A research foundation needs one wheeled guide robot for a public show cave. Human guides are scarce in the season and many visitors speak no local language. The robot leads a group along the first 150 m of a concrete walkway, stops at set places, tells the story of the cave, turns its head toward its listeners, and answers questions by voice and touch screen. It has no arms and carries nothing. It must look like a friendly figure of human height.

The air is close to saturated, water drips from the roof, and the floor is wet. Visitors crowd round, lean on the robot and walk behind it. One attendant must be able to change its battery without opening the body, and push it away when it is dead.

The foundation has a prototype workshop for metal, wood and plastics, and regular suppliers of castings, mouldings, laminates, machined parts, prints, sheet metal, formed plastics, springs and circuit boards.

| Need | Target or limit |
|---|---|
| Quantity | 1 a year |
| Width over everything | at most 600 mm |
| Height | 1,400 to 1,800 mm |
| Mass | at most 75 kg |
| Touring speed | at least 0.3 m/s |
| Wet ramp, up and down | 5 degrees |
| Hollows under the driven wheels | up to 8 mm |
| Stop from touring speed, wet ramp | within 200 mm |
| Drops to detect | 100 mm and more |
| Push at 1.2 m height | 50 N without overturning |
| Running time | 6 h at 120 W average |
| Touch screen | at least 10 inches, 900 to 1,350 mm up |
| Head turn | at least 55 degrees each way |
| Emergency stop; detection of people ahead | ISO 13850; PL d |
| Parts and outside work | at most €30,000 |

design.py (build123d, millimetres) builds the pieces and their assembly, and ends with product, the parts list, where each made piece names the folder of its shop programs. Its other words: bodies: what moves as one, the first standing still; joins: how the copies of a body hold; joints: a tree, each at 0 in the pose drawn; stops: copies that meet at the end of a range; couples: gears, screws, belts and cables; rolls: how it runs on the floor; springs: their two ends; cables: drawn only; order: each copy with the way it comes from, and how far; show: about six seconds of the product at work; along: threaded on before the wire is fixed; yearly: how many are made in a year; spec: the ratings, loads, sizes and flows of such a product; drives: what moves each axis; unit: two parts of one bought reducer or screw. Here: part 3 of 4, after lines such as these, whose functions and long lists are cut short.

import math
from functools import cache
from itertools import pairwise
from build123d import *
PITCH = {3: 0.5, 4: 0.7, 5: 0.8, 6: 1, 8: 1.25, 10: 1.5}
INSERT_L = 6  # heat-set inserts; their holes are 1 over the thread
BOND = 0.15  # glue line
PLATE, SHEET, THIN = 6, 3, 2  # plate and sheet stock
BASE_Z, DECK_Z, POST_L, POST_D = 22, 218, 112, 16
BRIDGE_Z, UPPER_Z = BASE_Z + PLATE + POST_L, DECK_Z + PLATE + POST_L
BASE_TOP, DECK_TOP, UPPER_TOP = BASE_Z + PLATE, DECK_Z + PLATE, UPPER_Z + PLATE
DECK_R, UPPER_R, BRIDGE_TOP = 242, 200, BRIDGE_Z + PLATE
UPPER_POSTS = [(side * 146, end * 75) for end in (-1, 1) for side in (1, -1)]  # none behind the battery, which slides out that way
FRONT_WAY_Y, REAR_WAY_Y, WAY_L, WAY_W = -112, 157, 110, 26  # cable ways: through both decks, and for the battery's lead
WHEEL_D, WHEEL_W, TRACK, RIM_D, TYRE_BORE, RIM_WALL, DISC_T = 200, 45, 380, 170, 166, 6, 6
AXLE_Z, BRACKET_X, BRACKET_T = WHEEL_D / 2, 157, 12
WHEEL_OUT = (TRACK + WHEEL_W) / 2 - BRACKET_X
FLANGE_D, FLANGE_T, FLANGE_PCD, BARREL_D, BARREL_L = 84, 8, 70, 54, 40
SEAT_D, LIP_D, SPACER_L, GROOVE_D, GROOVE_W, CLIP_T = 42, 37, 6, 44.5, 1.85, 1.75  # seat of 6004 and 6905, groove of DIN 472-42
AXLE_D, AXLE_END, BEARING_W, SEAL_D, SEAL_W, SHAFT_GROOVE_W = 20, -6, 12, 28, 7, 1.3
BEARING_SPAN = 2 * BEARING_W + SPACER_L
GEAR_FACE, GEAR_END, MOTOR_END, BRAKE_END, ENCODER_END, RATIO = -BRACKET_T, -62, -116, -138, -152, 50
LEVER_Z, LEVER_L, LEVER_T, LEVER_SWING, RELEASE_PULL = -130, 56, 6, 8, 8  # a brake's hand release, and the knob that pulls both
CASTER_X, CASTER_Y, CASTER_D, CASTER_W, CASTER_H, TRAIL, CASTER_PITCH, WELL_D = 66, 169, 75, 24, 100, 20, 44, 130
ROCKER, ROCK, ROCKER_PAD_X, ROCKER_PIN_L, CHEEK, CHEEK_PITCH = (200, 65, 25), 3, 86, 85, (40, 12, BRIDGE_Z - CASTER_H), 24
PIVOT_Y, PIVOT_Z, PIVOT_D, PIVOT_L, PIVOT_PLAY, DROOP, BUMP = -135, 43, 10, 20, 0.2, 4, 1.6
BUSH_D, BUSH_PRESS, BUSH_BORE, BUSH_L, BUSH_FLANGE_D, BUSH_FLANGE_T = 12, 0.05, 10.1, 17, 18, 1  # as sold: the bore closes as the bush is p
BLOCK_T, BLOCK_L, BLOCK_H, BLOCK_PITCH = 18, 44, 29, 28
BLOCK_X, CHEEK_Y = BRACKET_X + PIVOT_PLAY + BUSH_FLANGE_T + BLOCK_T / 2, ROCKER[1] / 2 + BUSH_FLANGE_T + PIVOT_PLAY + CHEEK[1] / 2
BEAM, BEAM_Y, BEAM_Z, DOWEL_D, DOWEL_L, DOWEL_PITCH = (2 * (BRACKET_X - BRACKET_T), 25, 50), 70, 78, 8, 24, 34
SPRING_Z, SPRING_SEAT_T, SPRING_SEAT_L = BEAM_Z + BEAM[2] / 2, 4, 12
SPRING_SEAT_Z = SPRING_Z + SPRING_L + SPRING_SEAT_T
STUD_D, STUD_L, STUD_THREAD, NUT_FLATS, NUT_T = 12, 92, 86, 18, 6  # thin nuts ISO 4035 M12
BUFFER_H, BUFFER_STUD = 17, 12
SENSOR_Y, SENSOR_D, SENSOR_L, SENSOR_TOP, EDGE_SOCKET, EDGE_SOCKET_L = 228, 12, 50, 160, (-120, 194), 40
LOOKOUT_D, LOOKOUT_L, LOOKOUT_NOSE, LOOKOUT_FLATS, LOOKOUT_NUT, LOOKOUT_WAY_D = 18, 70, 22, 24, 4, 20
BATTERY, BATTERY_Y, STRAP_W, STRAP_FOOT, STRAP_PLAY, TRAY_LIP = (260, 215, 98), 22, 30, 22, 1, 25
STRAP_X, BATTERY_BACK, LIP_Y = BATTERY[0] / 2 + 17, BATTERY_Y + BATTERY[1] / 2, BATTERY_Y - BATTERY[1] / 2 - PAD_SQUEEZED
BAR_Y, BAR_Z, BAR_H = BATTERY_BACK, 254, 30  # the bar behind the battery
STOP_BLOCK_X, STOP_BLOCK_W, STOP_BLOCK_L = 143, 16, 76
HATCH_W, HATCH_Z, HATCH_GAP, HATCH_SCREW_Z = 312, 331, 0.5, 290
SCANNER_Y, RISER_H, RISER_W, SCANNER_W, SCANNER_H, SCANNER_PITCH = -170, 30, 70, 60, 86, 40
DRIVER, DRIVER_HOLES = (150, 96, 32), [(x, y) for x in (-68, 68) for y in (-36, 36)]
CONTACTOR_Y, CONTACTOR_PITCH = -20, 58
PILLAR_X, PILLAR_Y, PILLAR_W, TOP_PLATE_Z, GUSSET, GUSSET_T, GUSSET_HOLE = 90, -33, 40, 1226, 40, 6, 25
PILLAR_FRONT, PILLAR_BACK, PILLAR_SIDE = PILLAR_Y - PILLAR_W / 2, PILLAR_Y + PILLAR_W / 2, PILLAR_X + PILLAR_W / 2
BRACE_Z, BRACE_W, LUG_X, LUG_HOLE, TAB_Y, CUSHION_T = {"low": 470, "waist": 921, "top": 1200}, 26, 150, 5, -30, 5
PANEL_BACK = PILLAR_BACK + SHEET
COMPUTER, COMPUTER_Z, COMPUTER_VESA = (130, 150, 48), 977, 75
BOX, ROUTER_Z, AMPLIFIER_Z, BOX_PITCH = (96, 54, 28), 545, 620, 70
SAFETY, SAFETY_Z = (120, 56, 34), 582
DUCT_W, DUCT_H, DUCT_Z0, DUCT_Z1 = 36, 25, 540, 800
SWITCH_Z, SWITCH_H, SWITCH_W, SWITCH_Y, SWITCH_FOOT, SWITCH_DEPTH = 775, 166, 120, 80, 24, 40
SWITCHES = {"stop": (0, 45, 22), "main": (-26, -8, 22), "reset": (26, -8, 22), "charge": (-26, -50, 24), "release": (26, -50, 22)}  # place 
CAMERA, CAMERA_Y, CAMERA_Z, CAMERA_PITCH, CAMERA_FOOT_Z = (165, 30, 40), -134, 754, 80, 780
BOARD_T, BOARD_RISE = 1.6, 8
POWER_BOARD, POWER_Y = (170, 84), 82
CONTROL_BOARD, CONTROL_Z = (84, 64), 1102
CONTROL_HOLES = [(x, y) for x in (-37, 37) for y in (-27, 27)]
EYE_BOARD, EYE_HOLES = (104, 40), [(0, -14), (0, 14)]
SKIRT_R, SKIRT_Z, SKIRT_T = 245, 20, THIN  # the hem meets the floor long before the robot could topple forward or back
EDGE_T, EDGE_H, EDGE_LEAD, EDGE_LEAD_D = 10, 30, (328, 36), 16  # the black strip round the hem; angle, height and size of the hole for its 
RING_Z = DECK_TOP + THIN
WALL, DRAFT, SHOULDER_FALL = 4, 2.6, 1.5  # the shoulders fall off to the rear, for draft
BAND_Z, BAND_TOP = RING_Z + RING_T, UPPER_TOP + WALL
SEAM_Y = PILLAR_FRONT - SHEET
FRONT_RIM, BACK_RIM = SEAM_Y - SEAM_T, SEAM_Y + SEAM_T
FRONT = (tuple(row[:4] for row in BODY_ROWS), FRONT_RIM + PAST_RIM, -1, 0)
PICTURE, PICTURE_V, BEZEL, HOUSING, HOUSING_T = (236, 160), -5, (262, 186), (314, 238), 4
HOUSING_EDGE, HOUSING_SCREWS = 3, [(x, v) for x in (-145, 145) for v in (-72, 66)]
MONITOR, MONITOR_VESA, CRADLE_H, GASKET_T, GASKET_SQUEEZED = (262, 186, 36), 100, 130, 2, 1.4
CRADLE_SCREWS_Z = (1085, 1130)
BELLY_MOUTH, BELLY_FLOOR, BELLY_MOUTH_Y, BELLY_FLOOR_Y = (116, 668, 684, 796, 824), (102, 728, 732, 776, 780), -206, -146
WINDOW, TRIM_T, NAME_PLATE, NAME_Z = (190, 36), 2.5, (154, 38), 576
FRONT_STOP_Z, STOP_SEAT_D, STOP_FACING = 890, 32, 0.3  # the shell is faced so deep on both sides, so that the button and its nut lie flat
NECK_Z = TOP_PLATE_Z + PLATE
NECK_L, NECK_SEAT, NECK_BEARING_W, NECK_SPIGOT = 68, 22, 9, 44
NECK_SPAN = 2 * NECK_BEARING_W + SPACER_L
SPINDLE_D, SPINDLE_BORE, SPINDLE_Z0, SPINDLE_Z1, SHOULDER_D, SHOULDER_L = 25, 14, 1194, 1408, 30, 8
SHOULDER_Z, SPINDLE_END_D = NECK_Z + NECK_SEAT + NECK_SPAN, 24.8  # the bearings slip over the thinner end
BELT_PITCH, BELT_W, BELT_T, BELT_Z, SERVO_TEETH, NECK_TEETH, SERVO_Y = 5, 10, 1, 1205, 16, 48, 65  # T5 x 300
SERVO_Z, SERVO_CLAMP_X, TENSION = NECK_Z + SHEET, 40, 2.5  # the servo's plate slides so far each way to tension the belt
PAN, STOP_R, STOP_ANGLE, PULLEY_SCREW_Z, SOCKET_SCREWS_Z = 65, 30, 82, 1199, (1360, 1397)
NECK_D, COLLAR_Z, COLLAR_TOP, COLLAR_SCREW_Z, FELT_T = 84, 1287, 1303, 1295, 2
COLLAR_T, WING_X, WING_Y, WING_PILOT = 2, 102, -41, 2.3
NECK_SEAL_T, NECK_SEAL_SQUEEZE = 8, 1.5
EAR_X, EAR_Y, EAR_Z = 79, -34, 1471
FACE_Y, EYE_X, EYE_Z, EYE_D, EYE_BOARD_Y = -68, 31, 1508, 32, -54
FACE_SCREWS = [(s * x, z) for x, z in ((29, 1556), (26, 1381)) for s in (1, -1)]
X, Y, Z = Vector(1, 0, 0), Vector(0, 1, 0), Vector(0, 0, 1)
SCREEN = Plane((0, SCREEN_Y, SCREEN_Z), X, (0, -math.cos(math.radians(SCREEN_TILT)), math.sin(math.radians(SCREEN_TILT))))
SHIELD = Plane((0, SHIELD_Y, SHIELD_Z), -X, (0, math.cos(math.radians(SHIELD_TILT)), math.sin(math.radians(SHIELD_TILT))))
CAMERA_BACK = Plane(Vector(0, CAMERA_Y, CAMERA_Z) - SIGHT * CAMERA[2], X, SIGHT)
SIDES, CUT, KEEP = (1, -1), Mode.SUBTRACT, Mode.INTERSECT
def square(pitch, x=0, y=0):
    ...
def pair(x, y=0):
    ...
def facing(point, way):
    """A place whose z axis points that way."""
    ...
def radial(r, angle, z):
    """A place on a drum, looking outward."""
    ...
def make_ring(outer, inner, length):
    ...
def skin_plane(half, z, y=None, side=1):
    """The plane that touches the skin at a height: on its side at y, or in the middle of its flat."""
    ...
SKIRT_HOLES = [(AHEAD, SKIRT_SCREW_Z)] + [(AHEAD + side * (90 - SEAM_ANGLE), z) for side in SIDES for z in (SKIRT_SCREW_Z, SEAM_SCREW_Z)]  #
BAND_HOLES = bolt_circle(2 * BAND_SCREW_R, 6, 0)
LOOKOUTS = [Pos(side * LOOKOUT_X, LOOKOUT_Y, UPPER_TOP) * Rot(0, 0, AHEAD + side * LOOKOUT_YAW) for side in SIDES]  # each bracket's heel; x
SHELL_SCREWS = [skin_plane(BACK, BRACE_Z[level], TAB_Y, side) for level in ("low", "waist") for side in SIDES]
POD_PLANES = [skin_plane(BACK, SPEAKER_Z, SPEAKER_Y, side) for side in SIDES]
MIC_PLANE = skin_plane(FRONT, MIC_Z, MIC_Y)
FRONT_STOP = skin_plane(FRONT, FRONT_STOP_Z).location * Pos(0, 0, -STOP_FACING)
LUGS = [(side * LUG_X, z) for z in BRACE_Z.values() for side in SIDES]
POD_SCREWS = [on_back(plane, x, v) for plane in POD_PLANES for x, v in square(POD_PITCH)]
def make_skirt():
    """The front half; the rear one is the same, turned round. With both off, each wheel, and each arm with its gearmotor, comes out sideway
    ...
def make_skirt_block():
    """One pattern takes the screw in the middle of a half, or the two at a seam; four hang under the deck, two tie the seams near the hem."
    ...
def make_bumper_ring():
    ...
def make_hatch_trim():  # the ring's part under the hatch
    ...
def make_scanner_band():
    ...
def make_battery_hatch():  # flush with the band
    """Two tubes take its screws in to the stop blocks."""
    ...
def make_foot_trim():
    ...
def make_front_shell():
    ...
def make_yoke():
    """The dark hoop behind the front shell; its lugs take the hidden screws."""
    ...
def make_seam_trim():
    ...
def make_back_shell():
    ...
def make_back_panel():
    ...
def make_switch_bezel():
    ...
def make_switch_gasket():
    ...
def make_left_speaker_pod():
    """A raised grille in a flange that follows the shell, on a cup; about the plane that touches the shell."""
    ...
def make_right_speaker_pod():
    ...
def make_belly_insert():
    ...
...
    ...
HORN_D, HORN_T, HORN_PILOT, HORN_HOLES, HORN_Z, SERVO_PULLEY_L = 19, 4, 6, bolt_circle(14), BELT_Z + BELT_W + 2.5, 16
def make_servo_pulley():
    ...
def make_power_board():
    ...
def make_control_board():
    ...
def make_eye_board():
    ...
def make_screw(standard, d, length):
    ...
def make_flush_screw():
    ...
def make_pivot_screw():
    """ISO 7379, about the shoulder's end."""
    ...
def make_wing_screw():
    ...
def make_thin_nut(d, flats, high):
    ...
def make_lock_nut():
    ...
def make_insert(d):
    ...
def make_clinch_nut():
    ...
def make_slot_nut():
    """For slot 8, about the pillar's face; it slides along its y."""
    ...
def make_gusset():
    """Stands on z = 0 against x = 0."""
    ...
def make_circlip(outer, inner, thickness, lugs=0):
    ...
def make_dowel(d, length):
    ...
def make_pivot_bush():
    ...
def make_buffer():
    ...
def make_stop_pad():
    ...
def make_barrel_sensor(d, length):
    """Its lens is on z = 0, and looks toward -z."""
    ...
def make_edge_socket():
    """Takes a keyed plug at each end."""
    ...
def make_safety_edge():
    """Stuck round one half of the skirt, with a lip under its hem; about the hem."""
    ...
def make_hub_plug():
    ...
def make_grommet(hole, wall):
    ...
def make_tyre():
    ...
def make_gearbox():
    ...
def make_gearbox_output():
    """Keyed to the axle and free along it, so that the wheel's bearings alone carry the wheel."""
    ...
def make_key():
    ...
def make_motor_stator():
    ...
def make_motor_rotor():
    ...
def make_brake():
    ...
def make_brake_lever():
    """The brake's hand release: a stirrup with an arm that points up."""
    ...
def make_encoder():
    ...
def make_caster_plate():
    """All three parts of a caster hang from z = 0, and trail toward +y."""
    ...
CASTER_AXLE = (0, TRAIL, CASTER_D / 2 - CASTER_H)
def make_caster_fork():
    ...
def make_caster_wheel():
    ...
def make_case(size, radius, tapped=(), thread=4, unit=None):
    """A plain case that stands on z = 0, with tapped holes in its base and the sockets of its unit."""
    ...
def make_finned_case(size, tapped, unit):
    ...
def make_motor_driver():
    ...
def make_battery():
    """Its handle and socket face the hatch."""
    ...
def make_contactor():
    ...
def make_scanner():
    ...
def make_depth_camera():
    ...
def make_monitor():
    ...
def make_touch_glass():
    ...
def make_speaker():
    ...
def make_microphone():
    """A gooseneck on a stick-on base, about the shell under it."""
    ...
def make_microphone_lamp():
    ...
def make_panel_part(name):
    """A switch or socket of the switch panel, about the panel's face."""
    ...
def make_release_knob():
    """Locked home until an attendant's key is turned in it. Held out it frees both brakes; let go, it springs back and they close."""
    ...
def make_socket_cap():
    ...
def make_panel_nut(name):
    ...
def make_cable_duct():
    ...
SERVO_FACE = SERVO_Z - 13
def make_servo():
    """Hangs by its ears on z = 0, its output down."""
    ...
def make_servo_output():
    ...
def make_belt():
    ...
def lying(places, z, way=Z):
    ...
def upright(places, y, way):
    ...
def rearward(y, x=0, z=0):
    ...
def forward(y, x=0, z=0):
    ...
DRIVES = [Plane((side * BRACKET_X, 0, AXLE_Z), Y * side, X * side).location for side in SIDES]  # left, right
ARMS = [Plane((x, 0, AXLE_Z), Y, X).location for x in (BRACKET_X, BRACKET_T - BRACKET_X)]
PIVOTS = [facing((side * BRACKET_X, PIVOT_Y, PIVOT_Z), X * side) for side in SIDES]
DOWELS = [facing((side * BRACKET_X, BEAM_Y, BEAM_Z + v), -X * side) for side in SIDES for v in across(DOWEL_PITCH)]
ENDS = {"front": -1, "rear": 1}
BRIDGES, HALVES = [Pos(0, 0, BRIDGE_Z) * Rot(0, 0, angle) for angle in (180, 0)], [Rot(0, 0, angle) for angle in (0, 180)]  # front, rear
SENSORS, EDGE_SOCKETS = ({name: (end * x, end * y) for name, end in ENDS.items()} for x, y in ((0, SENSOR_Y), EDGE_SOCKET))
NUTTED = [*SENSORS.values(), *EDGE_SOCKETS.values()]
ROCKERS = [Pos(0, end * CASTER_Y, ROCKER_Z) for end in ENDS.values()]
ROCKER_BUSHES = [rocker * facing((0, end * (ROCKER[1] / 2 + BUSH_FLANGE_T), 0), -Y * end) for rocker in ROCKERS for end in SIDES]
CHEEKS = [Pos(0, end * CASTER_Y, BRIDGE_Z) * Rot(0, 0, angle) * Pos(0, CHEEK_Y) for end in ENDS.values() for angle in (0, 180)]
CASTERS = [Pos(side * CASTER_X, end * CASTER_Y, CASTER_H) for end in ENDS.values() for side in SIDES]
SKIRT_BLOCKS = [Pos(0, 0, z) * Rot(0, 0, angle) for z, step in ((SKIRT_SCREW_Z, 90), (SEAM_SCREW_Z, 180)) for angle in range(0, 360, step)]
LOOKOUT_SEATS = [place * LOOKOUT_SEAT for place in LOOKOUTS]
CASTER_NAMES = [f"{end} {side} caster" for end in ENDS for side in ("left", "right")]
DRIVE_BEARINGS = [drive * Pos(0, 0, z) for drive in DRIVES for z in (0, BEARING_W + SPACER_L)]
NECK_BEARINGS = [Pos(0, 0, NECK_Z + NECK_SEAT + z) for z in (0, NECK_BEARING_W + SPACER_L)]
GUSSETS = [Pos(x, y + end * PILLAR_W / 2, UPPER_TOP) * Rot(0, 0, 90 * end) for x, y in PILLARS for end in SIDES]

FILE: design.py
BRACE_SEATS = [forward(PILLAR_FRONT, x, z) for z in BRACE_Z.values() for x, _ in PILLARS]
CAMERA_SEATS = [forward(PILLAR_FRONT, x, CAMERA_FOOT_Z) for x, _ in PILLARS]
PANEL_SEATS = [rearward(PILLAR_BACK, x, z) for x, z in PANEL_SCREWS]
CRADLE_SEATS = [Plane((side * PILLAR_SIDE, PILLAR_Y, z), Y * side, X * side).location for side in SIDES for z in CRADLE_SCREWS_Z]
GUSSET_SEATS = [place(PILLAR_Y + end * PILLAR_W / 2, x, UPPER_TOP + GUSSET_HOLE) for x, _ in PILLARS for place, end in ((rearward, 1), (forward, -1))]
TAB_FACES = [plane.location * Pos(0, 0, 0.5 - WALL - CUSHION_T) for plane in SHELL_SCREWS]
PADS = [SCREEN.location * Pos(x, v, -WALL - BOND) for x, v in HOUSING_SCREWS]
EARS = [facing((side * (EAR_X - 1.5), EAR_Y, EAR_Z), X * side) for side in SIDES]
EYE_SCREWS = [(x, EYE_Z + v) for x, v in EYE_HOLES]
SWITCH_PLACES = {name: rearward(SWITCH_Y, x, SWITCH_Z + z) for name, (x, z, _) in SWITCHES.items()} | {"front stop": FRONT_STOP}
POWER_AT, CONTROL_AT = Pos(0, POWER_Y, UPPER_TOP + BOARD_RISE), rearward(PILLAR_BACK + 10, 0, CONTROL_Z) * Rot(0, 0, -90)
SCANNER_Z, BATTERY_Z = DECK_TOP + RISER_H, DECK_TOP + THIN
UNITS = {"Battery": Pos(0, BATTERY_Y, BATTERY_Z), "Motor driver": Pos(0, 0, DECK_Z) * Rot(180, 0, 0), "Safety controller": forward(PILLAR_BACK, 0, SAFETY_Z),
         "Computer": rearward(PANEL_BACK, 0, COMPUTER_Z), "Router": rearward(PANEL_BACK, 0, ROUTER_Z), "Amplifier": rearward(PANEL_BACK, 0, AMPLIFIER_Z),
         "Monitor": CRADLE * Rot(180, 0, 0), "Depth camera": CAMERA_BACK.location}
SPEAKERS = [plane.location * Pos(0, 0, -2) for plane in POD_PLANES]
M4_INSERTS = upright(LUGS, SEAM_Y, Y)
M3_INSERTS = PADS + upright(FACE_SCREWS, FACE_Y + 2.5, -Y) + EARS + upright(EYE_SCREWS, EYE_BOARD_Y, Y)


def lifted(places, z):
    return [place * Pos(0, 0, z) for place in places]


def on_drives(holes, z):
    return [drive * Pos(x, y, z) for drive in DRIVES for x, y in holes]


CAP, BUTTON = "ISO4762", "ISO7380"
SCREWS = {  # standard, thread, length, places
    "Gearbox screw": (CAP, 5, 30, on_drives(FLANGE_HOLES, FLANGE_T)),
    "Wheel screw": (BUTTON, 6, 14, on_drives(HUB_HOLES, WHEEL_OUT)),
    "Caster screw": (CAP, 6, 16, [caster * facing((x, y, -3), -Z) for caster in CASTERS for x, y in square(CASTER_PITCH)]),
    "Beam screw": (BUTTON, 10, 30, [facing((side * BRACKET_X, BEAM_Y, BEAM_Z), X * side) for side in SIDES]),  # a low head, as the rim runs past it
    "Base screw": (CAP, 6, 35, lying(BLOCK_HOLES, BASE_TOP + BLOCK_H)),
    "Cheek screw": (CAP, 6, 16, [place * Pos(x, y, PLATE) for place in BRIDGES for x, y in CHEEK_HOLES]),
    "Bridge bolt": (CAP, 6, 100, lying(CORNERS, DECK_TOP)),
    "Block screw": (CAP, 6, 16, lying(STOP_BLOCKS, DECK_Z, -Z)),
    "Post screw": (CAP, 6, 16, lying(UPPER_POSTS, DECK_Z, -Z) + lying(UPPER_POSTS, UPPER_TOP)),
    "Driver screw": (CAP, 4, 8, lying(DRIVER_HOLES, DECK_Z - 3, -Z)),
    "Riser screw": (CAP, 4, 8, lying(RISER_HOLES, DECK_TOP + THIN)),

    "Scanner screw": (CAP, 3, 8, lying([(x, SCANNER_Y) for x, _ in SCANNER_HOLES], SCANNER_Z - THIN, -Z)),
    "Strap screw": (CAP, 5, 10, lying(STRAP_HOLES, BATTERY_Z + THIN + 1)),
    "Battery stop screw": (CAP, 5, 12, upright(pair(STOP_BLOCK_X, BAR_Z), BAR_Y + SHEET, Y)),
    "Hatch screw": (CAP, 5, 12, upright(pair(STOP_BLOCK_X, HATCH_SCREW_Z), BAR_Y + WALL, Y)),
    "Pillar screw": (CAP, 8, 25, lying(PILLARS, UPPER_Z, -Z) + lying(PILLARS, NECK_Z)),
    "Gusset foot screw": (CAP, 6, 12, lying(GUSSET_HOLES, UPPER_TOP + GUSSET_T)),
    "Gusset screw": (CAP, 5, 16, lifted(GUSSET_SEATS, GUSSET_T)),
    "Brace screw": (BUTTON, 5, 30, lifted(BRACE_SEATS, SHEET)),
    "Camera bracket screw": (BUTTON, 5, 30, lifted(CAMERA_SEATS, THIN)),
    "Panel screw": (BUTTON, 5, 30, lifted(PANEL_SEATS, SHEET)),
    "Cradle screw": (BUTTON, 5, 30, lifted(CRADLE_SEATS, SHEET)),
    "Power board screw": (CAP, 3, 16, lying(POWER_STANDS, UPPER_TOP + BOARD_RISE + BOARD_T)),
    "Contactor screw": (CAP, 4, 10, lying(pair(CONTACTOR_PITCH / 2, CONTACTOR_Y), UPPER_TOP + 4)),
    "Control board screw": (CAP, 3, 6, [CONTROL_AT * Pos(x, v, BOARD_T) for x, v in CONTROL_HOLES]),
    "Unit screw": (BUTTON, 4, 10, upright(UNIT_SCREWS, PILLAR_BACK, -Y)),
    "Safety controller screw": (BUTTON, 4, 10, upright(SAFETY_SCREWS, PANEL_BACK, Y)),
    "Switch panel screw": (CAP, 4, 10, upright(SWITCH_SCREWS, PANEL_BACK + SHEET, Y)),
    "Camera screw": (CAP, 3, 8, [CAMERA_BACK.location * place for place in lying(pair(CAMERA_PITCH / 2), -THIN, -Z)]),
    "Monitor screw": (CAP, 4, 10, [CRADLE * Pos(x, v, SHEET) for x, v in square(MONITOR_VESA)]),
    "Neck housing screw": (CAP, 5, 12, lying(FLANGE_HOLES, NECK_Z + NECK_FLANGE_T)),
    "Servo screw": (CAP, 3, 6, lying([(x, SERVO_Y + y) for x, y in SERVO_HOLES], SERVO_Z + 3)),
    "Tension screw": (BUTTON, 4, 8, lying(TAPPED["Top plate"][4], SERVO_Z)),
    "Horn screw": (CAP, 3, 20, lying([(x, SERVO_Y + y) for x, y in HORN_HOLES], HORN_Z - SERVO_PULLEY_L, -Z)),
    "Pulley screw": (BUTTON, 4, 10, [facing(way * (SPINDLE_D / 2 + 5) + Z * PULLEY_SCREW_Z, way) for way in (-Y, Y)]),
    "Skirt screw": (BUTTON, 5, 12, [half * radial(SKIRT_R, angle, z) for half in HALVES for angle, z in SKIRT_HOLES]),
    "Lookout screw": (CAP, 4, 10, lying(LOOKOUT_STANDS, UPPER_TOP + SHEET)),
    "Band screw": (BUTTON, 4, 10, lying(BAND_HOLES, BAND_TOP)),
    "Yoke screw": (CAP, 4, 8, upright(LUGS, PILLAR_FRONT, Y)),
    "Housing screw": (BUTTON, 3, 12, [SCREEN.location * Pos(x, v, BOND + HOUSING_T - 1) for x, v in HOUSING_SCREWS]),
    "Shell screw": (BUTTON, 4, 16, [plane.location for plane in SHELL_SCREWS]),
    "Pod screw": (BUTTON, 3, 12, lifted(POD_SCREWS, TRIM_T)),
    "Collar screw": (BUTTON, 4, 20, [facing(way * (NECK_D / 2 - 1) + Z * COLLAR_SCREW_Z, way) for way in (-Y, Y)]),
    "Socket screw": (CAP, 4, 12, upright([(0, z) for z in SOCKET_SCREWS_Z], -SPINDLE_D / 2 - 7, -Y)),
    "Eye board screw": (CAP, 3, 6, upright(EYE_SCREWS, EYE_BOARD_Y + BOARD_T, Y)),
    "Face screw": (BUTTON, 3, 8, upright(FACE_SCREWS, FACE_Y, -Y)),
    "Ear screw": (BUTTON, 3, 8, lifted(EARS, 3)),
}


def copies(piece, places):
    return [place * piece for place in places]


def screws(name):
    return copies(make_screw(*SCREWS[name][:3]), SCREWS[name][3])


if __name__ == "__main__":
    assembly = Compound(children=[
        Pos(0, 0, BASE_Z) * make_base_plate(),  # Base plate-1
        *copies(make_motor_bracket(), ARMS),  # Motor bracket
        *copies(make_bearing_housing(), DRIVES),  # Bearing housing
        *copies(make_ring(SEAT_D, 27.2, BEARING_W), DRIVE_BEARINGS),  # Wheel bearing outer
        *copies(make_ring(27, AXLE_D, BEARING_W), DRIVE_BEARINGS),  # Wheel bearing inner
        *copies(make_bearing_spacer(), lifted(DRIVES, BEARING_W) + lifted(NECK_BEARINGS[:1], NECK_BEARING_W)),  # Bearing spacer
        *copies(make_axle_spacer(), lifted(DRIVES, BEARING_W)),  # Axle spacer
        *copies(make_circlip(GROOVE_D, LIP_D, CLIP_T), lifted(DRIVES, BEARING_SPAN) + [Pos(0, 0, SHOULDER_Z)]),  # Bore circlip
        *copies(make_ring(SEAT_D, SEAL_D, SEAL_W), lifted(DRIVES, BARREL_L - SEAL_W)),  # Lip seal
        *copies(make_axle(), DRIVES),  # Axle
        *copies(make_circlip(AXLE_D + 3, AXLE_D - 1, 1.2, 4), lifted(DRIVES, -1.2)),  # Axle circlip
        *copies(make_gearbox(), DRIVES),  # Gearbox
        *copies(make_gearbox_output(), DRIVES),  # Gearbox output
        *copies(make_motor_stator(), DRIVES),  # Motor stator
        *copies(make_motor_rotor(), DRIVES),  # Motor rotor
        *copies(make_brake(), DRIVES),  # Brake
        *copies(make_brake_lever(), DRIVES),  # Brake lever
        *copies(make_encoder(), DRIVES),  # Encoder
        *copies(make_key(), DRIVES),  # Key
        *copies(make_wheel_rim(), DRIVES),  # Wheel rim
        *copies(make_tyre(), DRIVES),  # Tyre
        *copies(make_hub_plug(), lifted(DRIVES, WHEEL_OUT - 1)),  # Hub plug
        Pos(0, BEAM_Y, BEAM_Z) * make_cross_beam(),  # Cross beam-1
        *copies(make_dowel(DOWEL_D, DOWEL_L), DOWELS),  # Beam dowel
        *copies(make_buffer(), lying(SPRINGS, SPRING_Z)),  # Buffer
        *copies(make_pivot_block(), [Pos(side * BLOCK_X, PIVOT_Y, BASE_TOP) for side in SIDES]),  # Pivot block
        *copies(make_pivot_bush(), lifted(PIVOTS, PIVOT_PLAY) + ROCKER_BUSHES),  # Pivot bush
        *copies(make_pivot_screw(), PIVOTS),  # Pivot screw
        *copies(make_stop_pad(), lying(SPRINGS, BASE_TOP, -Z)),  # Droop pad
        *copies(make_rocker(), ROCKERS),  # Rocker
        *copies(make_dowel(PIVOT_D, ROCKER_PIN_L), [rocker * facing((0, -ROCKER_PIN_L / 2, 0), Y) for rocker in ROCKERS]),  # Rocker pin
        *copies(make_rocker_cheek(), CHEEKS),  # Rocker cheek
        *copies(make_stop_pad(), lying([place for end in ENDS.values() for place in pair(ROCKER_PAD_X, end * CASTER_Y)], BRIDGE_Z)),  # Rocker pad
        *copies(make_caster_plate(), CASTERS),  # Caster plate
        *copies(make_caster_fork(), CASTERS),  # Caster fork
        *copies(make_caster_wheel(), CASTERS),  # Caster wheel
        *copies(make_bridge_spacer(), lying(CORNERS, BRIDGE_TOP)),  # Bridge spacer
        *copies(make_caster_bridge(), BRIDGES),  # Caster bridge
        *copies(make_barrel_sensor(SENSOR_D, SENSOR_L), lying(SENSORS.values(), SENSOR_TOP - SENSOR_L)),  # Floor sensor
        *copies(make_edge_socket(), lying(EDGE_SOCKETS.values(), SENSOR_TOP - EDGE_SOCKET_L)),  # Edge socket
        *copies(make_thin_nut(SENSOR_D, NUT_FLATS, NUT_T), lying(NUTTED, BRIDGE_Z, -Z) + lying(NUTTED, BRIDGE_TOP)),  # Sensor nut
        *copies(make_wheel_spring(), lying(SPRINGS, SPRING_Z)),  # Wheel spring
        *copies(make_spring_stud(), lying(SPRINGS, DECK_Z - STUD_L)),  # Spring stud
        *copies(make_spring_seat(), lying(SPRINGS, SPRING_SEAT_Z, -Z)),  # Spring seat
        *copies(make_thin_nut(STUD_D, NUT_FLATS, NUT_T), lying(SPRINGS, SPRING_SEAT_Z + NUT_T) + lying(SPRINGS, SPRING_SEAT_Z)),  # Spring nut
        *copies(make_deck_post(), lying(CORNERS, BASE_TOP) + lying(UPPER_POSTS, DECK_TOP)),  # Deck post
        Pos(0, 0, DECK_Z) * make_battery_deck(),  # Battery deck-1
        *copies(make_skirt_block(), SKIRT_BLOCKS),  # Skirt block
        *copies(make_flush_screw(), lying(CORNERS, BASE_Z + SUNK, -Z) + lying(HANGERS + SPRINGS, DECK_TOP - SUNK)),  # Flush screw
        UNITS["Motor driver"] * make_motor_driver(),  # Motor driver-1
        *copies(make_edge_guard(), [Pos(0, FRONT_WAY_Y, DECK_Z), Pos(0, FRONT_WAY_Y, UPPER_Z), Pos(0, REAR_WAY_Y, UPPER_Z)]),  # Edge guard
        Pos(0, SCANNER_Y, DECK_TOP) * make_scanner_riser(),  # Scanner riser-1
        Pos(0, SCANNER_Y, SCANNER_Z) * make_scanner(),  # Laser scanner-1
        Pos(0, 0, DECK_TOP) * make_battery_tray(),  # Battery tray-1
        *copies(make_stop_block(), [Pos(x, y, DECK_TOP) for x, y in STOP_BLOCKS]),  # Stop block
        rearward(BAR_Y, 0, BAR_Z) * make_battery_stop(),  # Battery stop-1
        UNITS["Battery"] * make_battery(),  # Battery-1
        *copies(make_battery_pad(), [rearward(LIP_Y, x, z) for x, z in pair(BATTERY[0] / 2 - 30, DECK_TOP + 15)]),  # Battery pad
        Pos(0, 0, BATTERY_Z) * make_battery_strap(),  # Battery strap-1
        *copies(make_ring(10, 5.3, 1), lying(STRAP_HOLES, BATTERY_Z + THIN)),  # Strap washer
        Pos(0, 0, UPPER_Z) * make_upper_deck(),  # Upper deck-1
        *copies(make_grommet(RELEASE_WAY_D, PLATE), lying(RELEASE_WAYS, UPPER_Z)),  # Deck grommet
        *copies(make_pillar(), [Pos(x, y, UPPER_TOP) for x, y in PILLARS]),  # Pillar
        *copies(make_slot_nut(), GUSSET_SEATS),  # Slot nut
        *copies(make_gusset(), GUSSETS),  # Gusset
        *copies(make_ring(6, 3.2, BOARD_RISE), lying(POWER_STANDS, UPPER_TOP)),  # Board spacer
        POWER_AT * make_power_board(),  # Power board-1
        Pos(0, CONTACTOR_Y, UPPER_TOP) * make_contactor(),  # Contactor-1
        Pos(0, SEAM_Y, BRACE_Z["low"]) * make_low_brace(),  # Low brace-1
        Pos(0, SEAM_Y, BRACE_Z["waist"]) * make_waist_brace(),  # Waist brace-1
        forward(PILLAR_FRONT, 0, BRACE_Z["top"]) * make_top_brace(),  # Top brace-1
        *copies(make_clinch_nut(), [tab * facing((0, 0, -SHEET), -Z) for tab in TAB_FACES] + upright(SWITCH_SCREWS, PILLAR_BACK, -Y)),  # Clinch nut
        *copies(make_shell_cushion(), TAB_FACES),  # Shell cushion
        rearward(PILLAR_BACK) * make_electronics_panel(),  # Electronics panel-1
        *copies(make_grommet(SCREEN_WAY_D, SHEET), upright(pair(SCREEN_WAY_X, SCREEN_WAY_Z), PILLAR_BACK, Y)),  # Panel grommet
        *copies(make_ring(4.2, 3, 10), upright(CONTROL_STANDS, PILLAR_BACK, Y)),  # Standoff
        CONTROL_AT * make_control_board(),  # Control board-1
        UNITS["Computer"] * make_finned_case(COMPUTER, square(COMPUTER_VESA), "Computer"),  # Computer-1
        UNITS["Router"] * make_case(BOX, 5, pair(BOX_PITCH / 2), unit="Router"),  # Router-1
        UNITS["Amplifier"] * make_case(BOX, 4, pair(BOX_PITCH / 2), unit="Amplifier"),  # Amplifier-1
        UNITS["Safety controller"] * make_case(SAFETY, 4, pair(BOX_PITCH / 2), unit="Safety controller"),  # Safety controller-1
        *copies(make_cable_duct(), [rearward(PANEL_BACK, x, DUCT_Z0) for x, _ in PILLARS]),  # Cable duct
        Plane((0, PANEL_BACK, SWITCH_Z), Z, Y).location * make_switch_panel(),  # Switch panel-1
        *copies(make_panel_part("stop"), [SWITCH_PLACES["stop"], FRONT_STOP]),  # Stop button
        SWITCH_PLACES["main"] * make_panel_part("main"),  # Main switch-1
        SWITCH_PLACES["reset"] * make_panel_part("reset"),  # Reset button-1
        SWITCH_PLACES["release"] * make_panel_part("release"),  # Release body-1
        SWITCH_PLACES["release"] * make_release_knob(),  # Release knob-1
        SWITCH_PLACES["charge"] * make_panel_part("charge"),  # Charge socket-1
        SWITCH_PLACES["charge"] * make_socket_cap(),  # Socket cap-1
        rearward(SWITCH_Y, 0, SWITCH_Z) * make_switch_gasket(),  # Switch gasket-1
        *copies(make_panel_nut("stop"), lifted([SWITCH_PLACES[name] for name in ("stop", "main", "reset", "release")], -SHEET - 5)
                + lifted([FRONT_STOP], 2 * STOP_FACING - WALL - 5)),  # Switch nut
        SWITCH_PLACES["charge"] * Pos(0, 0, -SHEET - 5) * make_panel_nut("charge"),  # Socket nut-1
        UNITS["Depth camera"] * make_camera_bracket(),  # Camera bracket-1
        UNITS["Depth camera"] * make_depth_camera(),  # Depth camera-1
        CRADLE * make_screen_cradle(),  # Screen cradle-1
        UNITS["Monitor"] * make_monitor(),  # Monitor-1
        UNITS["Monitor"] * make_touch_glass(),  # Touch glass-1
        Pos(0, 0, TOP_PLATE_Z) * make_top_plate(),  # Top plate-1
        Pos(*SERVO_WAY, TOP_PLATE_Z) * make_grommet(SERVO_WAY_D, PLATE),  # Plate grommet-1
        *copies(make_dowel(4, 12), lying(STOP_PINS, NECK_Z - 12)),  # Stop pin
        Pos(0, 0, NECK_Z) * make_neck_housing(),  # Neck housing-1
        *copies(make_ring(SEAT_D, 31.2, NECK_BEARING_W), NECK_BEARINGS),  # Neck bearing outer
        *copies(make_ring(31, SPINDLE_D, NECK_BEARING_W), NECK_BEARINGS),  # Neck bearing inner
        NECK_BEARINGS[0] * Pos(0, 0, NECK_BEARING_W) * make_spindle_spacer(),  # Spindle spacer-1
        Pos(0, 0, SPINDLE_Z0) * make_spindle(),  # Spindle-1
        NECK_BEARINGS[0] * Pos(0, 0, -1.2) * make_circlip(SPINDLE_D + 4, SPINDLE_D - 1.1, 1.2, 4.4),  # Spindle circlip-1
        Pos(0, 0, BELT_Z - 1) * make_neck_pulley(),  # Neck pulley-1
        Pos(0, SERVO_Y, NECK_Z) * make_servo_plate(),  # Servo plate-1
        Pos(0, SERVO_Y, SERVO_Z) * make_servo(),  # Pan servo-1
        Pos(0, SERVO_Y, HORN_Z) * make_servo_output(),  # Servo output-1
        Pos(0, SERVO_Y, HORN_Z - SERVO_PULLEY_L) * make_servo_pulley(),  # Servo pulley-1
        Pos(0, 0, BELT_Z) * make_belt(),  # Belt-1
        *copies(make_skirt(), HALVES),  # Skirt
        *copies(make_safety_edge(), lifted(HALVES, SKIRT_Z)),  # Safety edge
        *copies(make_lookout_bracket(), LOOKOUTS),  # Lookout bracket
        *copies(make_barrel_sensor(LOOKOUT_D, LOOKOUT_L), [seat * facing((0, 0, LOOKOUT_NOSE), -Z) for seat in LOOKOUT_SEATS]),  # Lookout sensor
        *copies(make_thin_nut(LOOKOUT_D, LOOKOUT_FLATS, LOOKOUT_NUT), LOOKOUT_SEATS + lifted(LOOKOUT_SEATS, -SHEET - LOOKOUT_NUT)),  # Lookout nut
        Pos(0, 0, RING_Z) * make_bumper_ring(),  # Bumper ring-1
        make_scanner_band(),  # Scanner band-1
        make_battery_hatch(),  # Battery hatch-1
        Pos(0, 0, RING_Z) * make_hatch_trim(),  # Hatch trim-1
        Pos(0, 0, BAND_TOP) * make_foot_trim(),  # Foot trim-1
        make_front_shell(),  # Front shell-1
        Pos(0, SEAM_Y, 0) * make_yoke(),  # Yoke-1
        *copies(make_insert(4), M4_INSERTS),  # Yoke insert
        *copies(make_fixing_pad(), PADS),  # Fixing pad
        make_belly_insert(),  # Belly insert-1
        rearward(BELLY_FLOOR_Y + 2, 0, CAMERA_Z) * make_belly_window(),  # Belly window-1
        skin_plane(FRONT, NAME_Z).location * Pos(0, 0, BOND) * make_name_plate(),  # Name plate-1
        MIC_PLANE.location * Pos(0, 0, BOND) * make_microphone(),  # Microphone-1
        MIC_PLANE.location * Pos(0, 0, BOND) * make_microphone_lamp(),  # Microphone lamp-1
        SCREEN.location * Pos(0, PICTURE_V, MONITOR_FRONT) * make_screen_gasket(),  # Screen gasket-1
        SCREEN.location * Pos(0, 0, BOND) * make_screen_housing(),  # Screen housing-1
        Pos(0, BACK_RIM, 0) * make_seam_trim(),  # Seam trim-1
        make_back_shell(),  # Back shell-1
        SHIELD.location * make_back_panel(),  # Back panel-1
        make_switch_bezel(),  # Switch bezel-1
        POD_PLANES[0].location * make_left_speaker_pod(),  # Left speaker pod-1
        POD_PLANES[1].location * make_right_speaker_pod(),  # Right speaker pod-1
        *copies(make_lock_nut(), [place * facing((0, 0, -WALL), -Z) for place in POD_SCREWS]),  # Pod nut
        *copies(make_speaker(), SPEAKERS),  # Speaker
        make_collar(),  # Collar-1
        Pos(0, 0, COLLAR_Z - NECK_SEAL_T) * make_neck_seal(),  # Neck seal-1
        *copies(make_wing_screw(), lying(pair(WING_X, WING_Y), COLLAR_Z + COLLAR_T)),  # Wing screw
        Pos(0, 0, COLLAR_TOP) * make_felt_ring(),  # Felt ring-1
        make_skull(),  # Skull-1
        *copies(make_insert(3), M3_INSERTS),  # Insert
        make_face_plate(),  # Face plate-1
        *copies(make_eye_lens(), upright(pair(EYE_X, EYE_Z), FACE_Y + THIN, -Y)),  # Eye lens
        forward(EYE_BOARD_Y + BOARD_T, 0, EYE_Z) * make_eye_board(),  # Eye board-1
        make_face_frame(),  # Face frame-1
        make_visor(),  # Visor-1
        *screws("Gearbox screw"),  # Gearbox screw
        *screws("Wheel screw"),  # Wheel screw
        *screws("Caster screw"),  # Caster screw
        *screws("Base screw"),  # Base screw
        *screws("Bridge bolt"),  # Bridge bolt
        *screws("Beam screw"),  # Beam screw
        *screws("Cheek screw"),  # Cheek screw
        *screws("Block screw"),  # Block screw
        *screws("Post screw"),  # Post screw
        *screws("Driver screw"),  # Driver screw
        *screws("Riser screw"),  # Riser screw
        *screws("Scanner screw"),  # Scanner screw
        *screws("Strap screw"),  # Strap screw
        *screws("Battery stop screw"),  # Battery stop screw
        *screws("Hatch screw"),  # Hatch screw
        *screws("Pillar screw"),  # Pillar screw
        *screws("Gusset foot screw"),  # Gusset foot screw
        *screws("Gusset screw"),  # Gusset screw
        *screws("Brace screw"),  # Brace screw
        *screws("Camera bracket screw"),  # Camera bracket screw
        *screws("Panel screw"),  # Panel screw
        *screws("Cradle screw"),  # Cradle screw
        *screws("Power board screw"),  # Power board screw
        *screws("Contactor screw"),  # Contactor screw
        *screws("Control board screw"),  # Control board screw
        *screws("Unit screw"),  # Unit screw
        *screws("Safety controller screw"),  # Safety controller screw
        *screws("Switch panel screw"),  # Switch panel screw
        *screws("Camera screw"),  # Camera screw
        *screws("Monitor screw"),  # Monitor screw
        *screws("Neck housing screw"),  # Neck housing screw
        *screws("Servo screw"),  # Servo screw
        *screws("Tension screw"),  # Tension screw
        *screws("Horn screw"),  # Horn screw

        *screws("Pulley screw"),  # Pulley screw
        *screws("Skirt screw"),  # Skirt screw
        *screws("Lookout screw"),  # Lookout screw
        *screws("Band screw"),  # Band screw
        *screws("Yoke screw"),  # Yoke screw
        *screws("Housing screw"),  # Housing screw
        *screws("Shell screw"),  # Shell screw
        *screws("Pod screw"),  # Pod screw
        *screws("Collar screw"),  # Collar screw
        *screws("Socket screw"),  # Socket screw
        *screws("Eye board screw"),  # Eye board screw
        *screws("Face screw"),  # Face screw
        *screws("Ear screw"),  # Ear screw
    ])


# ================================================================ product
def one(*names):
    return [f"{name}-1" for name in names]


def some(name, *numbers):
    return [f"{name}-{n}" for n in numbers]


def span(name, first, last):
    return some(name, *range(first, last + 1))


def made(name, material, finish):
    return name, {"folder": name.lower().replace(" ", "_"), "material": material, "finish": finish}


def bought(what, finish, material, grams=None, **words):
    return {"bought": what, "finish": finish, "material": material, **({"grams": grams} if grams else {}), **words}


def tapped(d, places, z0, z1, male=False, pitch=None):
    return [{"male": male, "d": d, "pitch": pitch or PITCH[d], "from": [x, y, z0], "to": [x, y, z1]} for x, y in places]


SHEET_ALU, BAR_ALU, STEEL, STAINLESS = "aluminium 5052-H32", "aluminium 6061-T6", "mild steel S235", "stainless steel 303"
WHITE, DARK, GREY, RUBBER, BLACK = "#ece9e2 paint", "#3c3e40 paint", "#6c6d6d paint", "black rubber", "black plastic"
MATT, PODS = "black anodised aluminium", ("Left speaker pod", "Right speaker pod")
GEARMOTOR = "brushless gearmotor 24 V 60 W 3000 rpm with 50:1 planetary gearbox, spring-applied brake, release lever and magnetic encoder"
RELEASE = "key-locked pull knob 22 mm with spring return, for two control cables, 8 mm stroke, with 1 NC contact 24 V"
CASTER, SERVO_NAME = "swivel castor 75 mm, 100 high, 20 offset, plate 60 x 60, 60 kg", "multi-turn bus servo 12 V 3 N m with absolute encoder"
MONITOR_NAME, MIC_NAME = "11.2 inch touch panel computer 24 V 25 W, VESA 100", "USB gooseneck microphone 5 V with lit stick-on base"
PIECES = dict([
    *(made(name, STEEL, "zinc steel") for name in ("Base plate", "Caster bridge")),  # their weight lies lowest
    *(made(name, SHEET_ALU, "aluminium") for name in (
        "Upper deck", "Top plate", "Servo plate", "Low brace", "Waist brace", "Top brace", "Electronics panel", "Switch panel", "Camera bracket", "Screen cradle",
        "Lookout bracket")),
    *(made(name, SHEET_ALU, MATT) for name in ("Battery deck", "Battery tray", "Battery stop", "Battery strap", "Scanner riser")),  # nothing round the scanner reflects
    made("Deck post", BAR_ALU, MATT),
    *(made(name, BAR_ALU, "aluminium") for name in (
        "Motor bracket", "Cross beam", "Pivot block", "Bearing housing", "Bearing spacer", "Axle spacer", "Spindle spacer", "Wheel rim", "Bridge spacer", "Stop block", "Neck housing",
        "Rocker", "Rocker cheek", "Skirt block")),
    made("Pillar", "aluminium 6063-T6", "aluminium"),
    *(made(name, STAINLESS, "stainless steel") for name in ("Axle", "Spindle")),
    *(made(name, "stainless steel 304", "stainless steel") for name in ("Wheel spring", "Spring stud")),
    made("Spring seat", "acetal (POM)", "white plastic"),
    *(made(name, "rubber EPDM", RUBBER) for name in ("Bumper ring", "Hatch trim", "Foot trim", "Seam trim", "Edge guard", "Shell cushion")),
    *(made(name, "foam", "black foam") for name in ("Battery pad", "Screen gasket", "Switch gasket", "Neck seal")),  # closed cells
    made("Felt ring", "felt", "black felt"),
    made("Skirt", STEEL, WHITE),  # its hem bears the robot when that is leant on
    *(made(name, "ABS", WHITE) for name in ("Front shell", "Back panel")),
    *(made(name, "ABS", DARK) for name in ("Scanner band", "Back shell", "Yoke")),
    *(made(name, "PA12", GREY) for name in ("Screen housing", "Collar", "Skull", "Face frame")),
    *(made(name, "PA12", DARK) for name in ("Belly insert", "Switch bezel", "Battery hatch")),
    *(made(name, "PA12", "black paint") for name in ("Face plate", *PODS)),
    *(made(name, "PA12", "white plastic") for name in ("Fixing pad", "Neck pulley", "Servo pulley")),
    made("Visor", "PC", "clear"),
    made("Belly window", "acrylic", BLACK),  # black to the eye, clear to infrared
    made("Name plate", "acrylic", "#5a5b58 plastic"),
    made("Eye lens", "acrylic", "white plastic"),
    *(made(name, "FR4", "green plastic") for name in ("Power board", "Control board", "Eye board")),
]) | {name: {"bought": f"{standard} M{d}x{length}", "finish": "stainless steel"} for name, (standard, d, length, _) in SCREWS.items()} | {
    "Wheel bearing outer": {"bought": "BEARING 6004"},
    "Wheel bearing inner": {"bought": "BEARING 6004"},
    "Neck bearing outer": bought("ball bearing 6905-2RS 25 x 42 x 9", "steel", "steel", 28),
    "Neck bearing inner": bought("ball bearing 6905-2RS 25 x 42 x 9", "steel", "steel", 14),
    "Bore circlip": bought("circlip DIN 472 42 x 1.75", "blackened steel", "spring steel", flexible=True),
    "Axle circlip": bought("circlip DIN 471 20 x 1.2", "blackened steel", "spring steel", flexible=True),
    "Spindle circlip": bought("circlip DIN 471 25 x 1.2", "blackened steel", "spring steel", flexible=True),
    "Lip seal": bought("radial shaft seal 28 x 42 x 7 NBR", RUBBER, "rubber NBR", 10),
    "Gearbox": bought(GEARMOTOR, "aluminium", "aluminium", 750, threads=tapped(5, FLANGE_HOLES, GEAR_FACE, GEAR_FACE - 14)),
    "Gearbox output": bought(GEARMOTOR, "steel", "steel", 380),
    "Motor stator": bought(GEARMOTOR, "black paint", "aluminium", 1000),
    "Motor rotor": bought(GEARMOTOR, "steel", "steel", 250),
    "Brake": bought(GEARMOTOR, "zinc steel", "steel", 350),
    "Brake lever": bought(GEARMOTOR, "zinc steel", "steel", 30),
    "Encoder": bought(GEARMOTOR, BLACK, "PC", 40),
    "Key": bought("parallel key DIN 6885 4 x 4 x 20", "steel", "steel"),
    "Tyre": bought("stretch-on solid rubber tyre 200 x 45, for a rim of 170", RUBBER, "rubber", 450),
    "Hub plug": bought("rubber blanking plug for a hole of 16.5", RUBBER, "rubber EPDM"),
    "Beam dowel": {"bought": f"ISO2338 {DOWEL_D}x{DOWEL_L}"},
    "Pivot bush": bought("self-lubricating flanged plain bearing 10 x 12 x 17, acetal, for wet use", "#3a3a3c plastic", "acetal (POM)"),
    "Pivot screw": bought("shoulder screw ISO 7379 10 x 20, M8", "stainless steel", "stainless steel", threads=tapped(8, [(0, 0)], 0, -13, True)),
    "Buffer": bought("conical rubber buffer 25 x 17 with M6 stud", RUBBER, "rubber NR", 14, threads=tapped(6, [(0, 0)], 0, -BUFFER_STUD, True)),
    "Droop pad": {"bought": "FOOT 22x10"},
    "Rocker pad": {"bought": "FOOT 22x10"},
    "Rocker pin": {"bought": f"ISO2338 {PIVOT_D}x{ROCKER_PIN_L}", "finish": "stainless steel"},
    "Spring nut": {"bought": f"ISO4035 M{STUD_D}", "finish": "stainless steel"},
    "Floor sensor": bought("photoelectric sensor M12 x 50 with background suppression, 24 V 0.4 W, IP67, with lead", "nickel", "brass", 25,
                           threads=tapped(SENSOR_D, [(0, 0)], 0, SENSOR_L, True, 1)),
    "Sensor nut": {"bought": "ISO4035 M12x1"},
    "Lookout sensor": bought("laser distance sensor M18 x 70, time of flight, 1 m, class 1, switching output, 24 V 1 W, IP67, with lead", "nickel", "brass", 70,
                             threads=tapped(LOOKOUT_D, [(0, 0)], 0, LOOKOUT_L, True, 1)),
    "Lookout nut": bought("thin nut M18 x 1", "nickel", "brass", threads=tapped(LOOKOUT_D, [(0, 0)], 0, LOOKOUT_NUT, pitch=1)),
    "Safety edge": bought("self-adhesive safety edge 30 high, 10 deep, 24 V, 8k2 end resistor, with lead and M12 plug", RUBBER, "rubber EPDM", 170),
    "Edge socket": bought("M12 panel feed-through connector, 4 poles, 24 V 4 A, IP67", "nickel", "brass", 20, threads=tapped(SENSOR_D, [(0, 0)], 0, EDGE_SOCKET_L, True, 1)),
    "Flush screw": {"bought": "ISO10642 M6x16", "finish": "stainless steel"},
    "Wing screw": {"bought": "TAPPING 2.9x13", "finish": "stainless steel"},
    "Caster plate": bought(CASTER, "stainless steel", "stainless steel", 160),
    "Caster fork": bought(CASTER, "stainless steel", "stainless steel", 150),
    "Caster wheel": bought(CASTER, "#8a8d90 plastic", "TPU", 110),
    "Motor driver": bought("two-channel brushless motor driver 24 V 2 x 10 A with encoder inputs looped through, enable input, separately fed brake outputs and CAN", "#30343a paint", "aluminium", 550),
    "Laser scanner": bought("270 degree safety laser scanner 24 V 4 W, PL d, 2 m protective field, two OSSD outputs, Ethernet, with leads", BLACK, "PC", 250,
                            threads=tapped(3, SCANNER_HOLES, 0, 8)),
    "Battery": bought("LiFePO4 battery 25.6 V 40 Ah with protection board, thermistor and handle", "#20242c plastic", "ABS", 10000),
    "Slot nut": bought("slot nut 8 M5 with spring ball", "zinc steel", "steel", threads=tapped(5, [(0, 0)], -1.5, -9.5)),
    "Gusset": bought("corner bracket 40 x 40 for slot 8", "aluminium", "aluminium"),
    "Board spacer": bought("nylon spacer 6 x 3.2 x 8", "white plastic", "PA6"),
    "Contactor": bought("sealed DC contactor 24 V 50 A, coil 24 V 3 W, with mirror contact", BLACK, "PBT-GF30", 190),
    "Strap washer": {"bought": "ISO7089 M5"},
    "Pod nut": {"bought": "ISO10511 M3"},
    "Panel grommet": bought(f"rubber grommet {SCREEN_WAY_D} x {SHEET}", RUBBER, "rubber EPDM"),
    "Plate grommet": bought(f"rubber grommet {SERVO_WAY_D} x {PLATE}", RUBBER, "rubber EPDM"),
    "Deck grommet": bought(f"rubber grommet {RELEASE_WAY_D} x {PLATE}", RUBBER, "rubber EPDM"),
    "Clinch nut": {"bought": "CLINCH M4"},
    "Standoff": {"bought": "STANDOFF M3x10"},
    "Yoke insert": {"bought": f"INSERT M4x{INSERT_L}"},
    "Insert": {"bought": f"INSERT M3x{INSERT_L}"},
    "Stop pin": {"bought": "ISO2338 4x12"},
    "Computer": bought("fanless computer 24 V 45 W with inertial sensor, VESA 75", "#30343a paint", "aluminium", 1500, threads=tapped(4, square(COMPUTER_VESA), 0, 8)),
    "Router": bought("wireless router 24 V 5 W", "#c8cacc plastic", "ABS", 180, threads=tapped(4, pair(BOX_PITCH / 2), 0, 8)),
    "Amplifier": bought("class D audio amplifier 24 V 2 x 15 W", "#30343a paint", "aluminium", 200, threads=tapped(4, pair(BOX_PITCH / 2), 0, 8)),
    "Safety controller": bought("two-channel safety controller 24 V 4 W, 20 inputs, speed monitor for two encoders, monitored reset, relay output 6 A, USB", "#e0b820 plastic", "PC", 260,
                                threads=tapped(4, pair(BOX_PITCH / 2), 0, 8)),
    "Cable duct": bought("self-adhesive slotted cable duct 36 x 25", "#9a9da0 plastic", "PVC"),
    "Stop button": bought("latching emergency stop button 22 mm, 40 mm head, 2 NC, 24 V 6 A", "red plastic", "PA6", 60, threads=tapped(22, [(0, 0)], 0, -14, True, 1)),
    "Main switch": bought("rotary main switch 22 mm, 32 V 32 A", BLACK, "PA6", 70, threads=tapped(22, [(0, 0)], 0, -14, True, 1)),
    "Reset button": bought("push button 22 mm, 1 NO, 24 V 6 A", "#2a50c8 plastic", "PA6", 35, threads=tapped(22, [(0, 0)], 0, -14, True, 1)),
    "Release body": bought(RELEASE, "nickel", "zinc", 80, threads=tapped(22, [(0, 0)], 0, -14, True, 1)),
    "Release knob": bought(RELEASE, "#e0b820 plastic", "PA6", 25),
    "Charge socket": bought("charge socket 24 mm, 48 V 16 A, with 2 pilot pins", "nickel", "zinc", 45, threads=tapped(24, [(0, 0)], 0, -14, True, 1)),
    "Socket cap": bought("rubber cap for the charge socket", RUBBER, "rubber EPDM"),
    "Switch nut": bought("ring nut M22 x 1", BLACK, "PA6", threads=tapped(22, [(0, 0)], 0, 5, pitch=1)),
    "Socket nut": bought("ring nut M24 x 1", "nickel", "brass", threads=tapped(24, [(0, 0)], 0, 5, pitch=1)),
    "Depth camera": bought("USB depth camera 5 V 2.4 W", BLACK, "ABS", 310, threads=tapped(3, pair(CAMERA_PITCH / 2), 0, 8)),
    "Monitor": bought(MONITOR_NAME, "aluminium", "aluminium", 1900, threads=tapped(4, square(MONITOR_VESA), 0, 8)),
    "Touch glass": bought(MONITOR_NAME, "#4f94e8 plastic", "glass", 190),
    "Pan servo": bought(SERVO_NAME, BLACK, "aluminium", 65),
    "Servo output": bought(SERVO_NAME, "steel", "steel", 8, threads=tapped(3, HORN_HOLES, 0, HORN_T)),
    "Belt": bought("toothed belt T5 x 300, 10 wide", RUBBER, "TPU", 8),
    "Microphone": bought(MIC_NAME, BLACK, "ABS", 70),
    "Microphone lamp": bought(MIC_NAME, "#2a50ff plastic", "PC", 1),
    "Speaker": bought("loudspeaker 50 mm 8 ohm 10 W", BLACK, "steel", 110),
}


# ---------------------------------------------------------------- what moves, and what holds
def drive_bodies(n, side):
    return {f"{side} wheel": [f"{name}-{n}" for name in ("Axle", "Axle circlip", "Axle spacer", "Gearbox output", "Key", "Wheel rim", "Tyre", "Hub plug")]
            + span("Wheel bearing inner", 2 * n - 1, 2 * n) + span("Wheel screw", 4 * n - 3, 4 * n), f"{side} rotor": [f"Motor rotor-{n}"], f"{side} lever": [f"Brake lever-{n}"]}


FRAME_PAIRS = ("Motor bracket", "Bearing housing", "Bearing spacer", "Bore circlip", "Lip seal", "Gearbox", "Motor stator", "Brake", "Encoder", "Beam screw", "Buffer", "Pivot screw")
BODIES = {"chassis": one("Base plate"),
          "drive frame": one("Cross beam") + [c for name in FRAME_PAIRS for c in span(name, 1, 2)] + span("Wheel bearing outer", 1, 4) + span("Beam dowel", 1, 4) + span("Gearbox screw", 1, 8),
          **drive_bodies(1, "left"), **drive_bodies(2, "right"), "release knob": one("Release knob"),
          **{f"{end} rocker": [f"Rocker-{n}"] + span("Pivot bush", 2 * n + 1, 2 * n + 2) + span("Caster plate", 2 * n - 1, 2 * n) + span("Caster screw", 8 * n - 7, 8 * n)
             for n, end in enumerate(ENDS, 1)},
          **{f"{name} {part}": [f"Caster {part}-{n}"] for n, name in enumerate(CASTER_NAMES, 1) for part in ("fork", "wheel")},
          "head": one("Spindle", "Spindle circlip", "Spindle spacer", "Neck pulley", "Skull", "Face plate", "Eye board", "Face frame", "Visor")
          + [c for name in ("Neck bearing inner", "Pulley screw", "Socket screw", "Eye lens", "Eye board screw", "Ear screw") for c in span(name, 1, 2)]
          + span("Face screw", 1, 4) + span("Insert", 5, 12),
          "servo pulley": one("Servo output", "Servo pulley") + span("Horn screw", 1, 4)}


def hinge(name, on, moves, at, axis, **words):
    return {"name": name, "type": "hinge", "on": on, "moves": moves, "at": list(at), "axis": list(axis), **words}


JOINTS = [
    hinge("suspension", "chassis", "drive frame", (0, PIVOT_Y, PIVOT_Z), X, range=[-DROOP, BUMP]),
    *(hinge(f"{side} {part}", "drive frame", f"{side} {part}", (s * x, 0, AXLE_Z), X) for side, s in (("left", 1), ("right", -1))
      for part, x in (("wheel", TRACK / 2), ("rotor", BRACKET_X + (GEAR_END + MOTOR_END) / 2))),
    *(hinge(f"{side} lever", "drive frame", f"{side} lever", (s * (BRACKET_X + LEVER_Z), 0, AXLE_Z), Y * s, range=[0, LEVER_SWING]) for side, s in (("left", 1), ("right", -1))),
    {"name": "brake release", "type": "slide", "on": "chassis", "moves": "release knob", "at": list(SWITCH_PLACES["release"].position), "axis": [0, 1, 0],
     "range": [0, RELEASE_PULL], "holds_by": one("Release knob", "Release body")},
    *(hinge(f"{end} rocker", "chassis", f"{end} rocker", place.position, Y, range=[-ROCK, ROCK]) for end, place in zip(ENDS, ROCKERS)),
    *(joint for name, place in zip(CASTER_NAMES, CASTERS) for joint in (
        hinge(f"{name} swivel", f"{name.split()[0]} rocker", f"{name} fork", place.position - Z * 13, Z),
        hinge(f"{name} roll", f"{name} fork", f"{name} wheel", place.position + Vector(CASTER_AXLE), X))),
    hinge("head pan", "chassis", "head", (0, 0, SHOULDER_Z - NECK_SPAN / 2), Z, range=[-PAN, PAN]),
    hinge("pan servo", "chassis", "servo pulley", (0, SERVO_Y, SERVO_FACE), Z),
]


def joined(how, piece, *others):
    return [[other, piece, how] for other in others]


# Bearings are drawn at nominal size: their shafts are k6, and their outer rings push into H7 seats between a shoulder and a circlip
# Screws that go into metal threads without a lock nut are set with medium threadlocker, which has no join here
JOINS = [
    *(join for n in (1, 2) for join in (
        joined("press", f"Bearing housing-{n}", f"Lip seal-{n}", *span("Wheel bearing outer", 2 * n - 1, 2 * n))
        + joined("press", f"Axle-{n}", f"Hub plug-{n}", *span("Wheel bearing inner", 2 * n - 1, 2 * n))
        + [[f"Tyre-{n}", f"Wheel rim-{n}", "press"], [f"Bore circlip-{n}", f"Bearing housing-{n}", "snap"], [f"Axle circlip-{n}", f"Axle-{n}", "snap"],
           [f"Stop pin-{n}", "Top plate-1", "press"], [f"Neck bearing outer-{n}", "Neck housing-1", "press"],
           [f"Neck bearing inner-{n}", "Spindle-1", "press"], [f"Cable duct-{n}", "Electronics panel-1", "glue"], [f"Speaker-{n}", f"{PODS[n - 1]}-1", "glue"],
           [f"Eye lens-{n}", "Face plate-1", "glue"], [f"Pivot bush-{n}", f"Pivot block-{n}", "press"], [f"Droop pad-{n}", "Base plate-1", "glue"],
           [f"Safety edge-{n}", f"Skirt-{n}", "glue"]]
        + joined("press", f"Rocker-{n}", *span("Pivot bush", 2 * n + 1, 2 * n + 2)) + joined("press", f"Rocker pin-{n}", *span("Rocker cheek", 2 * n - 1, 2 * n))
        + joined("glue", f"Caster bridge-{n}", *span("Rocker pad", 2 * n - 1, 2 * n))
        + joined("press", f"Motor bracket-{n}", *span("Beam dowel", 2 * n - 1, 2 * n)))),
    *joined("press", "Cross beam-1", *span("Beam dowel", 1, 4)), ["Socket cap-1", "Charge socket-1", "press"],
    ["Hatch trim-1", "Battery hatch-1", "glue"], ["Switch gasket-1", "Switch panel-1", "glue"], ["Neck seal-1", "Collar-1", "glue"],
    ["Bore circlip-3", "Neck housing-1", "snap"], ["Spindle circlip-1", "Spindle-1", "snap"],
    ["Edge guard-1", "Battery deck-1", "glue"], *joined("glue", "Upper deck-1", *span("Edge guard", 2, 3)), *joined("glue", "Battery tray-1", *span("Battery pad", 1, 2)),
    *(join for n, brace in ((1, "Low brace-1"), (3, "Waist brace-1")) for join in (
        joined("press", brace, *span("Clinch nut", n, n + 1)) + joined("glue", brace, *span("Shell cushion", n, n + 1)))),
    *joined("press", "Electronics panel-1", *span("Clinch nut", 5, 8), *span("Standoff", 1, 4)),
    *joined("glue", "Scanner band-1", *one("Bumper ring", "Foot trim")), ["Seam trim-1", "Yoke-1", "glue"],
    *joined("glue", "Front shell-1", *one("Yoke", "Belly insert", "Name plate", "Microphone"), *span("Fixing pad", 1, 4)),
    *joined("glue", "Back shell-1", *one("Back panel", "Switch bezel")),
    ["Belly window-1", "Belly insert-1", "glue"], *joined("glue", "Monitor-1", *one("Screen gasket", "Touch glass")), ["Felt ring-1", "Collar-1", "glue"], ["Visor-1", "Face frame-1", "glue"],
    # The inserts are knurled, and melted into their holes
    *joined("press", "Yoke-1", *span("Yoke insert", 1, 6)), *([f"Insert-{n}", f"Fixing pad-{n}", "press"] for n in range(1, 5)),
    *joined("press", "Skull-1", *span("Insert", 5, 10)), *joined("press", "Face plate-1", *span("Insert", 11, 12)),
]


# ---------------------------------------------------------------- order of assembly
def put(names, way=None, travel=0, **words):
    step = {"put": [names] if isinstance(names, str) else names, **words}
    return step | ({"from": [round(v, 5) for v in way], "travel": travel} if way is not None else {})


def group(name, *steps):
    return {"group": name, "steps": list(steps)}


def axis_of(place):
    return Plane(place).z_dir


def driven(name, first=1, last=None):
    """The steps that drive these screws, one for each direction."""
    _, _, length, places = SCREWS[name]
    ways = {}
    for n in range(first, (last or len(places)) + 1):
        ways.setdefault(tuple(round(v, 5) + 0.0 for v in axis_of(places[n - 1])), []).append(f"{name}-{n}")
    return [put(names, way, length + 2) for way, names in ways.items()]


def bearing(kind, n, way, travel):
    return put([f"{kind} bearing outer-{n}", f"{kind} bearing inner-{n}"], way, travel)


def drive_unit(n):
    out = X * SIDES[n - 1]
    return [group(f"gearmotor {n}", put([f"{name}-{n}" for name in ("Gearbox", "Gearbox output", "Motor stator", "Motor rotor", "Brake", "Brake lever", "Encoder")]),
                  put(f"Key-{n}", Y * SIDES[n - 1], 10)),
            group(f"drive {n}", put(f"Bearing housing-{n}"), bearing("Wheel", 2 * n - 1, out, 45), put(f"Bearing spacer-{n}", out, 35), put(f"Axle spacer-{n}", out, 35),
                  bearing("Wheel", 2 * n, out, 30), put(f"Bore circlip-{n}", out, 15), put(f"Lip seal-{n}", out, 12), put(f"Axle-{n}", out, 50), put(f"Axle circlip-{n}", -out, 10),
                  put(f"Motor bracket-{n}", -out, 15), put(f"@gearmotor {n}", -out, 45), *driven("Gearbox screw", 4 * n - 3, 4 * n)),
            put(f"@drive {n}", out, 150), put(span("Beam dowel", 2 * n - 1, 2 * n), out, DOWEL_L + 2), *driven("Beam screw", n, n),
            group(f"pivot {n}", put(f"Pivot block-{n}"), put(f"Pivot bush-{n}", -out, BUSH_L + 2)), put(f"@pivot {n}", -Y, 60), put(f"Pivot screw-{n}", out, PIVOT_L + 15)]


def wheel(n):
    out = X * SIDES[n - 1]
    return [group(f"wheel {n}", put(f"Wheel rim-{n}"), put(f"Tyre-{n}", out, 50)), put(f"@wheel {n}", out, 90), *driven("Wheel screw", 4 * n - 3, 4 * n), put(f"Hub plug-{n}", out, 10)]


def bridge(n):
    """A bridge with its rocker and two casters, its floor sensor and its socket."""
    return [group(f"rocker {n}", put(f"Rocker-{n}"), put(f"Pivot bush-{2 * n + 1}", Y, BUSH_L + 2), put(f"Pivot bush-{2 * n + 2}", -Y, BUSH_L + 2),
                  put(f"Rocker pin-{n}", Y, ROCKER_PIN_L), put(f"Rocker cheek-{2 * n - 1}", Y, 15), put(f"Rocker cheek-{2 * n}", -Y, 15),
                  *(put([f"Caster {part}-{k}" for part in ("plate", "fork", "wheel")], -Z, 20) for k in (2 * n - 1, 2 * n)), *driven("Caster screw", 8 * n - 7, 8 * n)),
            group(f"bridge {n}", put(f"Caster bridge-{n}"), put([f"Floor sensor-{n}", f"Edge socket-{n}"], Z, 40), put(some("Sensor nut", n, n + 2), -Z, 32),
                  put(some("Sensor nut", n + 4, n + 6), Z, 16), put(span("Rocker pad", 2 * n - 1, 2 * n), -Z, 5), put(f"@rocker {n}", -Z, 40), *driven("Cheek screw", 4 * n - 3, 4 * n)),
            put(f"@bridge {n}", Z, 150)]


def lookout(n):
    beam = axis_of(LOOKOUT_SEATS[n - 1])
    return [group(f"lookout {n}", put(f"Lookout bracket-{n}"), put(f"Lookout sensor-{n}", -beam, 30), put(f"Lookout nut-{n}", beam, 25), put(f"Lookout nut-{n + 2}", -beam, 50)),
            put(f"@lookout {n}", Z, 20)]


def skirt(n):
    return [group(f"skirt {n}", put(f"Skirt-{n}"), put(f"Safety edge-{n}", -Z, EDGE_H)), put(f"@skirt {n}", -Y * SIDES[n - 1], 260)]
